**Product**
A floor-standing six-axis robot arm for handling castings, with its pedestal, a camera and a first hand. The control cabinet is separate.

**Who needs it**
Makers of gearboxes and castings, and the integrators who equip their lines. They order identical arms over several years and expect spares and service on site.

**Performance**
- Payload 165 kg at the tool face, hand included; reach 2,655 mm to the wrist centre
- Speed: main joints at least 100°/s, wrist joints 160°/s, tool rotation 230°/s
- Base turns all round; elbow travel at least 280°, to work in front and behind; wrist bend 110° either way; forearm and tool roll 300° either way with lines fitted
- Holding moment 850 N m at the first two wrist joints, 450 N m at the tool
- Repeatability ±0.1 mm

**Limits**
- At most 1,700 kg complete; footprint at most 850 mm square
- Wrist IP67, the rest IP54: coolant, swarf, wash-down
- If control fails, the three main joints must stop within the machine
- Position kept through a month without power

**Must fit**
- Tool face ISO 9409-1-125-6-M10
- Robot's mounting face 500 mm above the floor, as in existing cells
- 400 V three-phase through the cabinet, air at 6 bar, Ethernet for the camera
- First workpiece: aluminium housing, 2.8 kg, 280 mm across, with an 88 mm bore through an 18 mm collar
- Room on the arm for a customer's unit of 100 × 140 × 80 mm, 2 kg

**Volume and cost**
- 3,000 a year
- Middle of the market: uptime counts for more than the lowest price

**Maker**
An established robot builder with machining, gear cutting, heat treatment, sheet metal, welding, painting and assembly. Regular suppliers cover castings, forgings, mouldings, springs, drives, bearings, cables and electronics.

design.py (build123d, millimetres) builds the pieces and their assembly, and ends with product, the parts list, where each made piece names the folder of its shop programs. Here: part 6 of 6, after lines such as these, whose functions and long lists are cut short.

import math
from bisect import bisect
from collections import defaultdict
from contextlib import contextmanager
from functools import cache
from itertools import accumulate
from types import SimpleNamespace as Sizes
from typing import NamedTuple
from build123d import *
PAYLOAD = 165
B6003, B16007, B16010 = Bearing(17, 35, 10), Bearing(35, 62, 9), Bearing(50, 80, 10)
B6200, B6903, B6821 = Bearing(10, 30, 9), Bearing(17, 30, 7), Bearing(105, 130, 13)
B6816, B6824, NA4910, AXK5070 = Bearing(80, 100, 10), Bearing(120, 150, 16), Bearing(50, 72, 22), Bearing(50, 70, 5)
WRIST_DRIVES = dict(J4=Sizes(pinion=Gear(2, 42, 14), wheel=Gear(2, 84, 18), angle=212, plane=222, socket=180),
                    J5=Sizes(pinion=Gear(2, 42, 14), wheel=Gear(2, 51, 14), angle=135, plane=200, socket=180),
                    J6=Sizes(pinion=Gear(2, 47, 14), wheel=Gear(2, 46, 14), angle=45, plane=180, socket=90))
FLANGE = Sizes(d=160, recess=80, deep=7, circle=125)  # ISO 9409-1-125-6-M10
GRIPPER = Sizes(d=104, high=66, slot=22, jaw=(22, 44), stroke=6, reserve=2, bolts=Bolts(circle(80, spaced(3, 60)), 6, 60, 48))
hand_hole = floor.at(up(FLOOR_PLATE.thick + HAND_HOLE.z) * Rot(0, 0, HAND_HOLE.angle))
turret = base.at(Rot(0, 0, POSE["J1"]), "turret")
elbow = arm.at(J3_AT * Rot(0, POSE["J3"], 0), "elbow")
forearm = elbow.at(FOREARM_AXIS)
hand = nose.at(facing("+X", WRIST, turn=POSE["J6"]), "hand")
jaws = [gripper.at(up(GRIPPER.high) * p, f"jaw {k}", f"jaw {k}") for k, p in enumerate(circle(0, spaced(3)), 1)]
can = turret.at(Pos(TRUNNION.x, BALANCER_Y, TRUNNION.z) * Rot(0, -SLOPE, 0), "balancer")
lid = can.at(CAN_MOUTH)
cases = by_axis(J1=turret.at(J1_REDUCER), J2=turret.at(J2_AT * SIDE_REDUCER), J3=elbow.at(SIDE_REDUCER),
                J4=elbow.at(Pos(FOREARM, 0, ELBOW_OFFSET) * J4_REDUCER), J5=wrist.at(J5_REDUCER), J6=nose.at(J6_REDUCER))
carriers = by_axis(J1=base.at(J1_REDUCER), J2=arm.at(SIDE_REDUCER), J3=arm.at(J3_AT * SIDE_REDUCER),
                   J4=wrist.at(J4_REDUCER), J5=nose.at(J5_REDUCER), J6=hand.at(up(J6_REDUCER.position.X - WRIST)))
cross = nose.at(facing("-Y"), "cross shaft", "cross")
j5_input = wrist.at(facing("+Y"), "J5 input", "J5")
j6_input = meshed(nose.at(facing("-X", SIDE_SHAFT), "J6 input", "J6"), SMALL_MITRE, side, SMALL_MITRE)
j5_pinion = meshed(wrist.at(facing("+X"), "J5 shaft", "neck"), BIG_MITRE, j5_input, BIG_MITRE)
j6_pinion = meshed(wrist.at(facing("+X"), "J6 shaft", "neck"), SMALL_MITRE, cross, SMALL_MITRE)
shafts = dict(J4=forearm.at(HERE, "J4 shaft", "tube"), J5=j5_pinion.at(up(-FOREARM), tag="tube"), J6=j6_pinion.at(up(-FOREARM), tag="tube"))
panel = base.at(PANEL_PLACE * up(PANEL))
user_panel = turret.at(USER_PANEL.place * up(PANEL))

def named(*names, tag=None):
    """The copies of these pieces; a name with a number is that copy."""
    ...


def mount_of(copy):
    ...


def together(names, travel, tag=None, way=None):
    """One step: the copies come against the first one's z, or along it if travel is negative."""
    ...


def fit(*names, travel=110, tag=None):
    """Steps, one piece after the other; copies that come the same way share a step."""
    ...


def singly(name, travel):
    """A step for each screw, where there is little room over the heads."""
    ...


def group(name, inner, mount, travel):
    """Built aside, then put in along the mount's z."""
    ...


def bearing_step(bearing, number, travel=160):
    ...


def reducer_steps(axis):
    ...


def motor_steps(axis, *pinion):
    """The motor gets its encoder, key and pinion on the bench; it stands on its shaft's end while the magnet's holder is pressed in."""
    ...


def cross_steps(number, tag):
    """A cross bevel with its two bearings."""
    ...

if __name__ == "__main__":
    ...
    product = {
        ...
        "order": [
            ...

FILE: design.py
            *group("elbow unit",
                   fit("Elbow housing") + group("J3 reducer", reducer_steps("J3"), cases["J3"], 130) + fit("Arm case bolt", tag="J3")
                   + motor_steps("J3") + fit("Arm draw bolt", tag="J3"), cases["J3"], -100),
            *fit("Arm carrier bolt", "J3 inner bolt", tag="J3"),
            # each wheel gets its bearing on the press, and then slides into its seat with it
            *group("J6 drive tube", fit("J6 wheel") + bearing_step(B16007, 1, -60) + fit("Thrust bearing", "J6 tube key-1", "J6 tube"), forearm, 120),
            *group("J5 drive tube", fit("J5 tube", "J6 tube steady", "J5 tube key-1") + fit("J5 wheel", "J6 tube seal", travel=-60) + bearing_step(B16010, 1, 950), forearm, 960),
            *group("J4 drive tube", fit("J4 tube", "Seal sleeve", "J5 tube steady", "J4 tube key-1") + fit("J4 wheel", "J5 tube seal", travel=-60) + bearing_step(B6816, 1, 750), forearm, 960),
            *fit("Forearm dowel"), *fit("Forearm O-ring", travel=920), *group("forearm with seal", fit("Forearm") + fit("Forearm rear seal", travel=-40), forearm, 920),
            # the front seal goes in from the open end, once the forearm is centred and bolted
            *singly("Forearm washer", 50), *singly("Forearm bolt", 50), *fit("Forearm front seal", travel=260),
            {"put": ["J4 tube key-2"], "path": [[5 * v for v in shafts["J4"].way(x=1)], [230 * v for v in forearm.way(z=1)]]}, *bearing_step(B6816, 2, -220), *fit("J5 tube key-2"),
            *group("wrist unit",
                   fit("Wrist body", "Seal track") + cross_steps(1, "cross")
                   + group("neck pinions",
                           fit("J5 bevel pinion", "Shim 50-1", travel=160) + bearing_step(B16010, 2) + fit("Neck spacer", travel=-160) + bearing_step(B16010, 3)
                           + group("inner pinion", fit("J6 bevel pinion", "Shim 17", travel=160) + bearing_step(B6003, 1), j6_pinion, 170) + bearing_step(B6903, 1)
                           + [{"put": ["J6 tube key-2"], "path": [[4 * v for v in j6_pinion.way(x=1)], [60 * v for v in j6_pinion.way(z=-1)]]}], j5_pinion, -250)
                   + fit("Circlip 80-1", travel=130)
                   + group("J5 bevel", fit("J5 bevel gear", "Shim 50-2") + bearing_step(B16010, 4), j5_input, -70) + fit("Circlip 80-2")
                   + group("J5 reducer", reducer_steps("J5") + fit("J5 carrier dowel") + bearing_step(B6200, 1) + fit("J5 input key"), cases["J5"], 70) + fit("J5 case bolt")
                   + fit("J4 carrier O-ring", travel=-20) + group("J4 reducer", reducer_steps("J4"), cases["J4"], -30) + singly("J4 carrier bolt", 62)
                   + group("nose",
                           fit("J6 housing", "Side arm dowel") + cross_steps(2, "side")
                           + group("J6 bevel", fit("J6 bevel gear", "Shim 35-3") + bearing_step(B16007, 6), j6_input, -70) + fit("Circlip 62-3")
                           + group("J6 reducer", reducer_steps("J6") + bearing_step(B6200, 2) + fit("J6 input key"), cases["J6"], 70) + fit("J6 case bolt", "J6 carrier O-ring", "Tool flange", "J6 carrier bolt"), cross, -220)
                   + fit("Wrist seal") + bearing_step(B6816, 3) + fit("Side gear-1", "Side gear-2", travel=-60) + fit("Side gear washer", "Side gear screw", "Wrist gasket", "Wrist cover", "Cover screw")
                   + fit("J5 carrier O-ring") + together(["Side arm"], 60, way=carriers["J5"].way(z=1)) + fit("J5 carrier washer", "J5 carrier bolt", "Side arm washer", "Side arm bolt"), forearm, 240),
            # with the wrist's motors still off, each tube is turned by its wheel until its key enters
            *singly("J4 case bolt", 66), *[step for axis in WRIST_DRIVES for step in motor_steps(axis, axis + " pinion", "Wrist draw bolt")],
            # a draw bar of the rod's diameter, screwed into its end, guides the lid and pulls it home against the springs
            *group("balancer unit",
                   fit("Balancer can", "Trunnion bush") + group("piston rod", fit("Piston", "Balancer rod", "Piston bolt"), lid, 520)
                   + fit("Outer spring", "Middle spring", "Inner spring", travel=500) + group("lid", fit("Balancer lid") + fit("Guide tube", travel=-60) + fit("Rod bush"), lid, 300) + fit("Lid bolt", "Rod stud")
                   + group("eye", fit("Rod eye") + bearing_step(NA4910, 1) + fit("Circlip 72"), lid, 50), can.at(Rot(0, -40, 0)), 500),
            *fit("Trunnion pin"), *fit("Rod pin", travel=180), *fit("Pin screw"), *fit("Circlip 50", "Jack hole plug", "Grease nipple", travel=12), *singly("Outlet plug", 30),
            # the harness is laid into the open clamps and the open base; the panels are wired while they are held off their seats
            *fit("Harness clamp", "Trunk clamp", "Cable clamp", "Line clamp", "Harness guard", "Guard screw", travel=52), *fit("Tie plate", "Tie plate screw", "Box gasket-1", "Connector box", "Box gasket-2"),
            *singly("Harness clamp screw", 60), *singly("Trunk clamp screw", 60), *fit("Cable clamp screw-1", "Cable clamp screw-2", travel=52), *fit("Earth screw"),
            *[{"put": [screw], "path": [[0, 0, 90], [300 * v for v in turret.way(x=1)]]} for screw in named("Cable clamp screw")[2:]],
            *group("base panel",
                   fit("Connector panel", "Inlet", "Inlet screw", "Air bulkhead-1", "Data bulkhead-1", "Valve bulkhead-1")
                   + fit("Battery case", "Battery case screw", "Cell", "Battery lid", "Fuse holder"), panel, 110), *fit("Box screw"),
            *together(["Column lid seal"], 100, way=hand_hole.way(x=1)), *together(["Column lid"], 100, way=hand_hole.way(x=1)), *fit("Column lid screw"),
            *group("user panel", fit("User panel", "Air bulkhead-2", "Data bulkhead-2", "Valve bulkhead-2"), user_panel, 110), *fit("User panel screw"),
            *fit("Cable shield", "Shield screw", "Spine screw", "Harness bridge", "Bridge screw", "Harness plate", "Plate screw"),
            *[step for b in named("Transport bracket") for step in together([b], 100, way=mount_of(b).way(x=1))], *fit("Transport bolt", travel=140),
            *together(["Equipment tray"], 100, way=elbow.way(x=-1)), *fit("Tray screw"),
            *fit("Conduit strap", "Strap bolt", "Valve bracket", "Valve bracket washer", "Valve bracket bolt", "Wrist bracket", "Wrist bracket screw"),
            *together(["Valve block", "Valve coils"], 50), *fit("Valve screw"),
            *group("post", fit("Hand post") + fit("Hand dowel", travel=-30), hand, 60), *group("camera on plate", fit("Camera plate", "Camera", "Camera screw", "Junction box", "Junction box screw"), hand, 220), *fit("Hand bolt"),
            *together(["Gripper", "Gripper jaw"], 50), *fit("Gripper screw", "Finger", "Finger screw"), *singly("Conduit clamp", 110), *fit("Conduit clamp screw"),
            {**fit("Workpiece")[0], "aside": {c: [GRIPPER.stroke * v for v in mount_of(c).way(x=-1)] for c in named("Gripper jaw", "Finger", "Finger screw")}}],
        "show": [
            {"move": {"J2": -10, "J3": -14, "J5": 24}, "seconds": 1},
            {"move": {"J1": 90, "J2": -20, "J3": -5, "J4": 90, "J5": 20, "J6": 180}, "seconds": 1.5},
            {"move": {"J2": 50, "J3": -72, "J4": 180, "J5": -38, "J6": 340}, "seconds": 1.5},
            *[{"move": {m.body: stroke for m in jaws}, "seconds": 0.3} for stroke in (GRIPPER.stroke, 0)],
            {"move": {"J2": -10, "J3": -14, "J4": 90, "J5": 10, "J6": 180}, "seconds": 1.2},
            {"move": {"J1": 0, "J2": 0, "J3": 0, "J4": 0, "J5": 0, "J6": 0}, "seconds": 1.5}],
        "stands": False,
        "mounted": ["Floor plate-1"],
        # the robot's 1090 kg, with an estimated 280 kg of pedestal and 35 kg of hand, dress pack and brackets
        "spec": {"grams": 1405000, "volts": 400, "mates": [["Tool flange-1", f"PCD {FLANGE.circle}"]],
                 "loads": [{"on": "Tool flange-1", "newtons": round(9.81 * PAYLOAD), "way": [0, 0, -1], "at": hand.point()}]}}
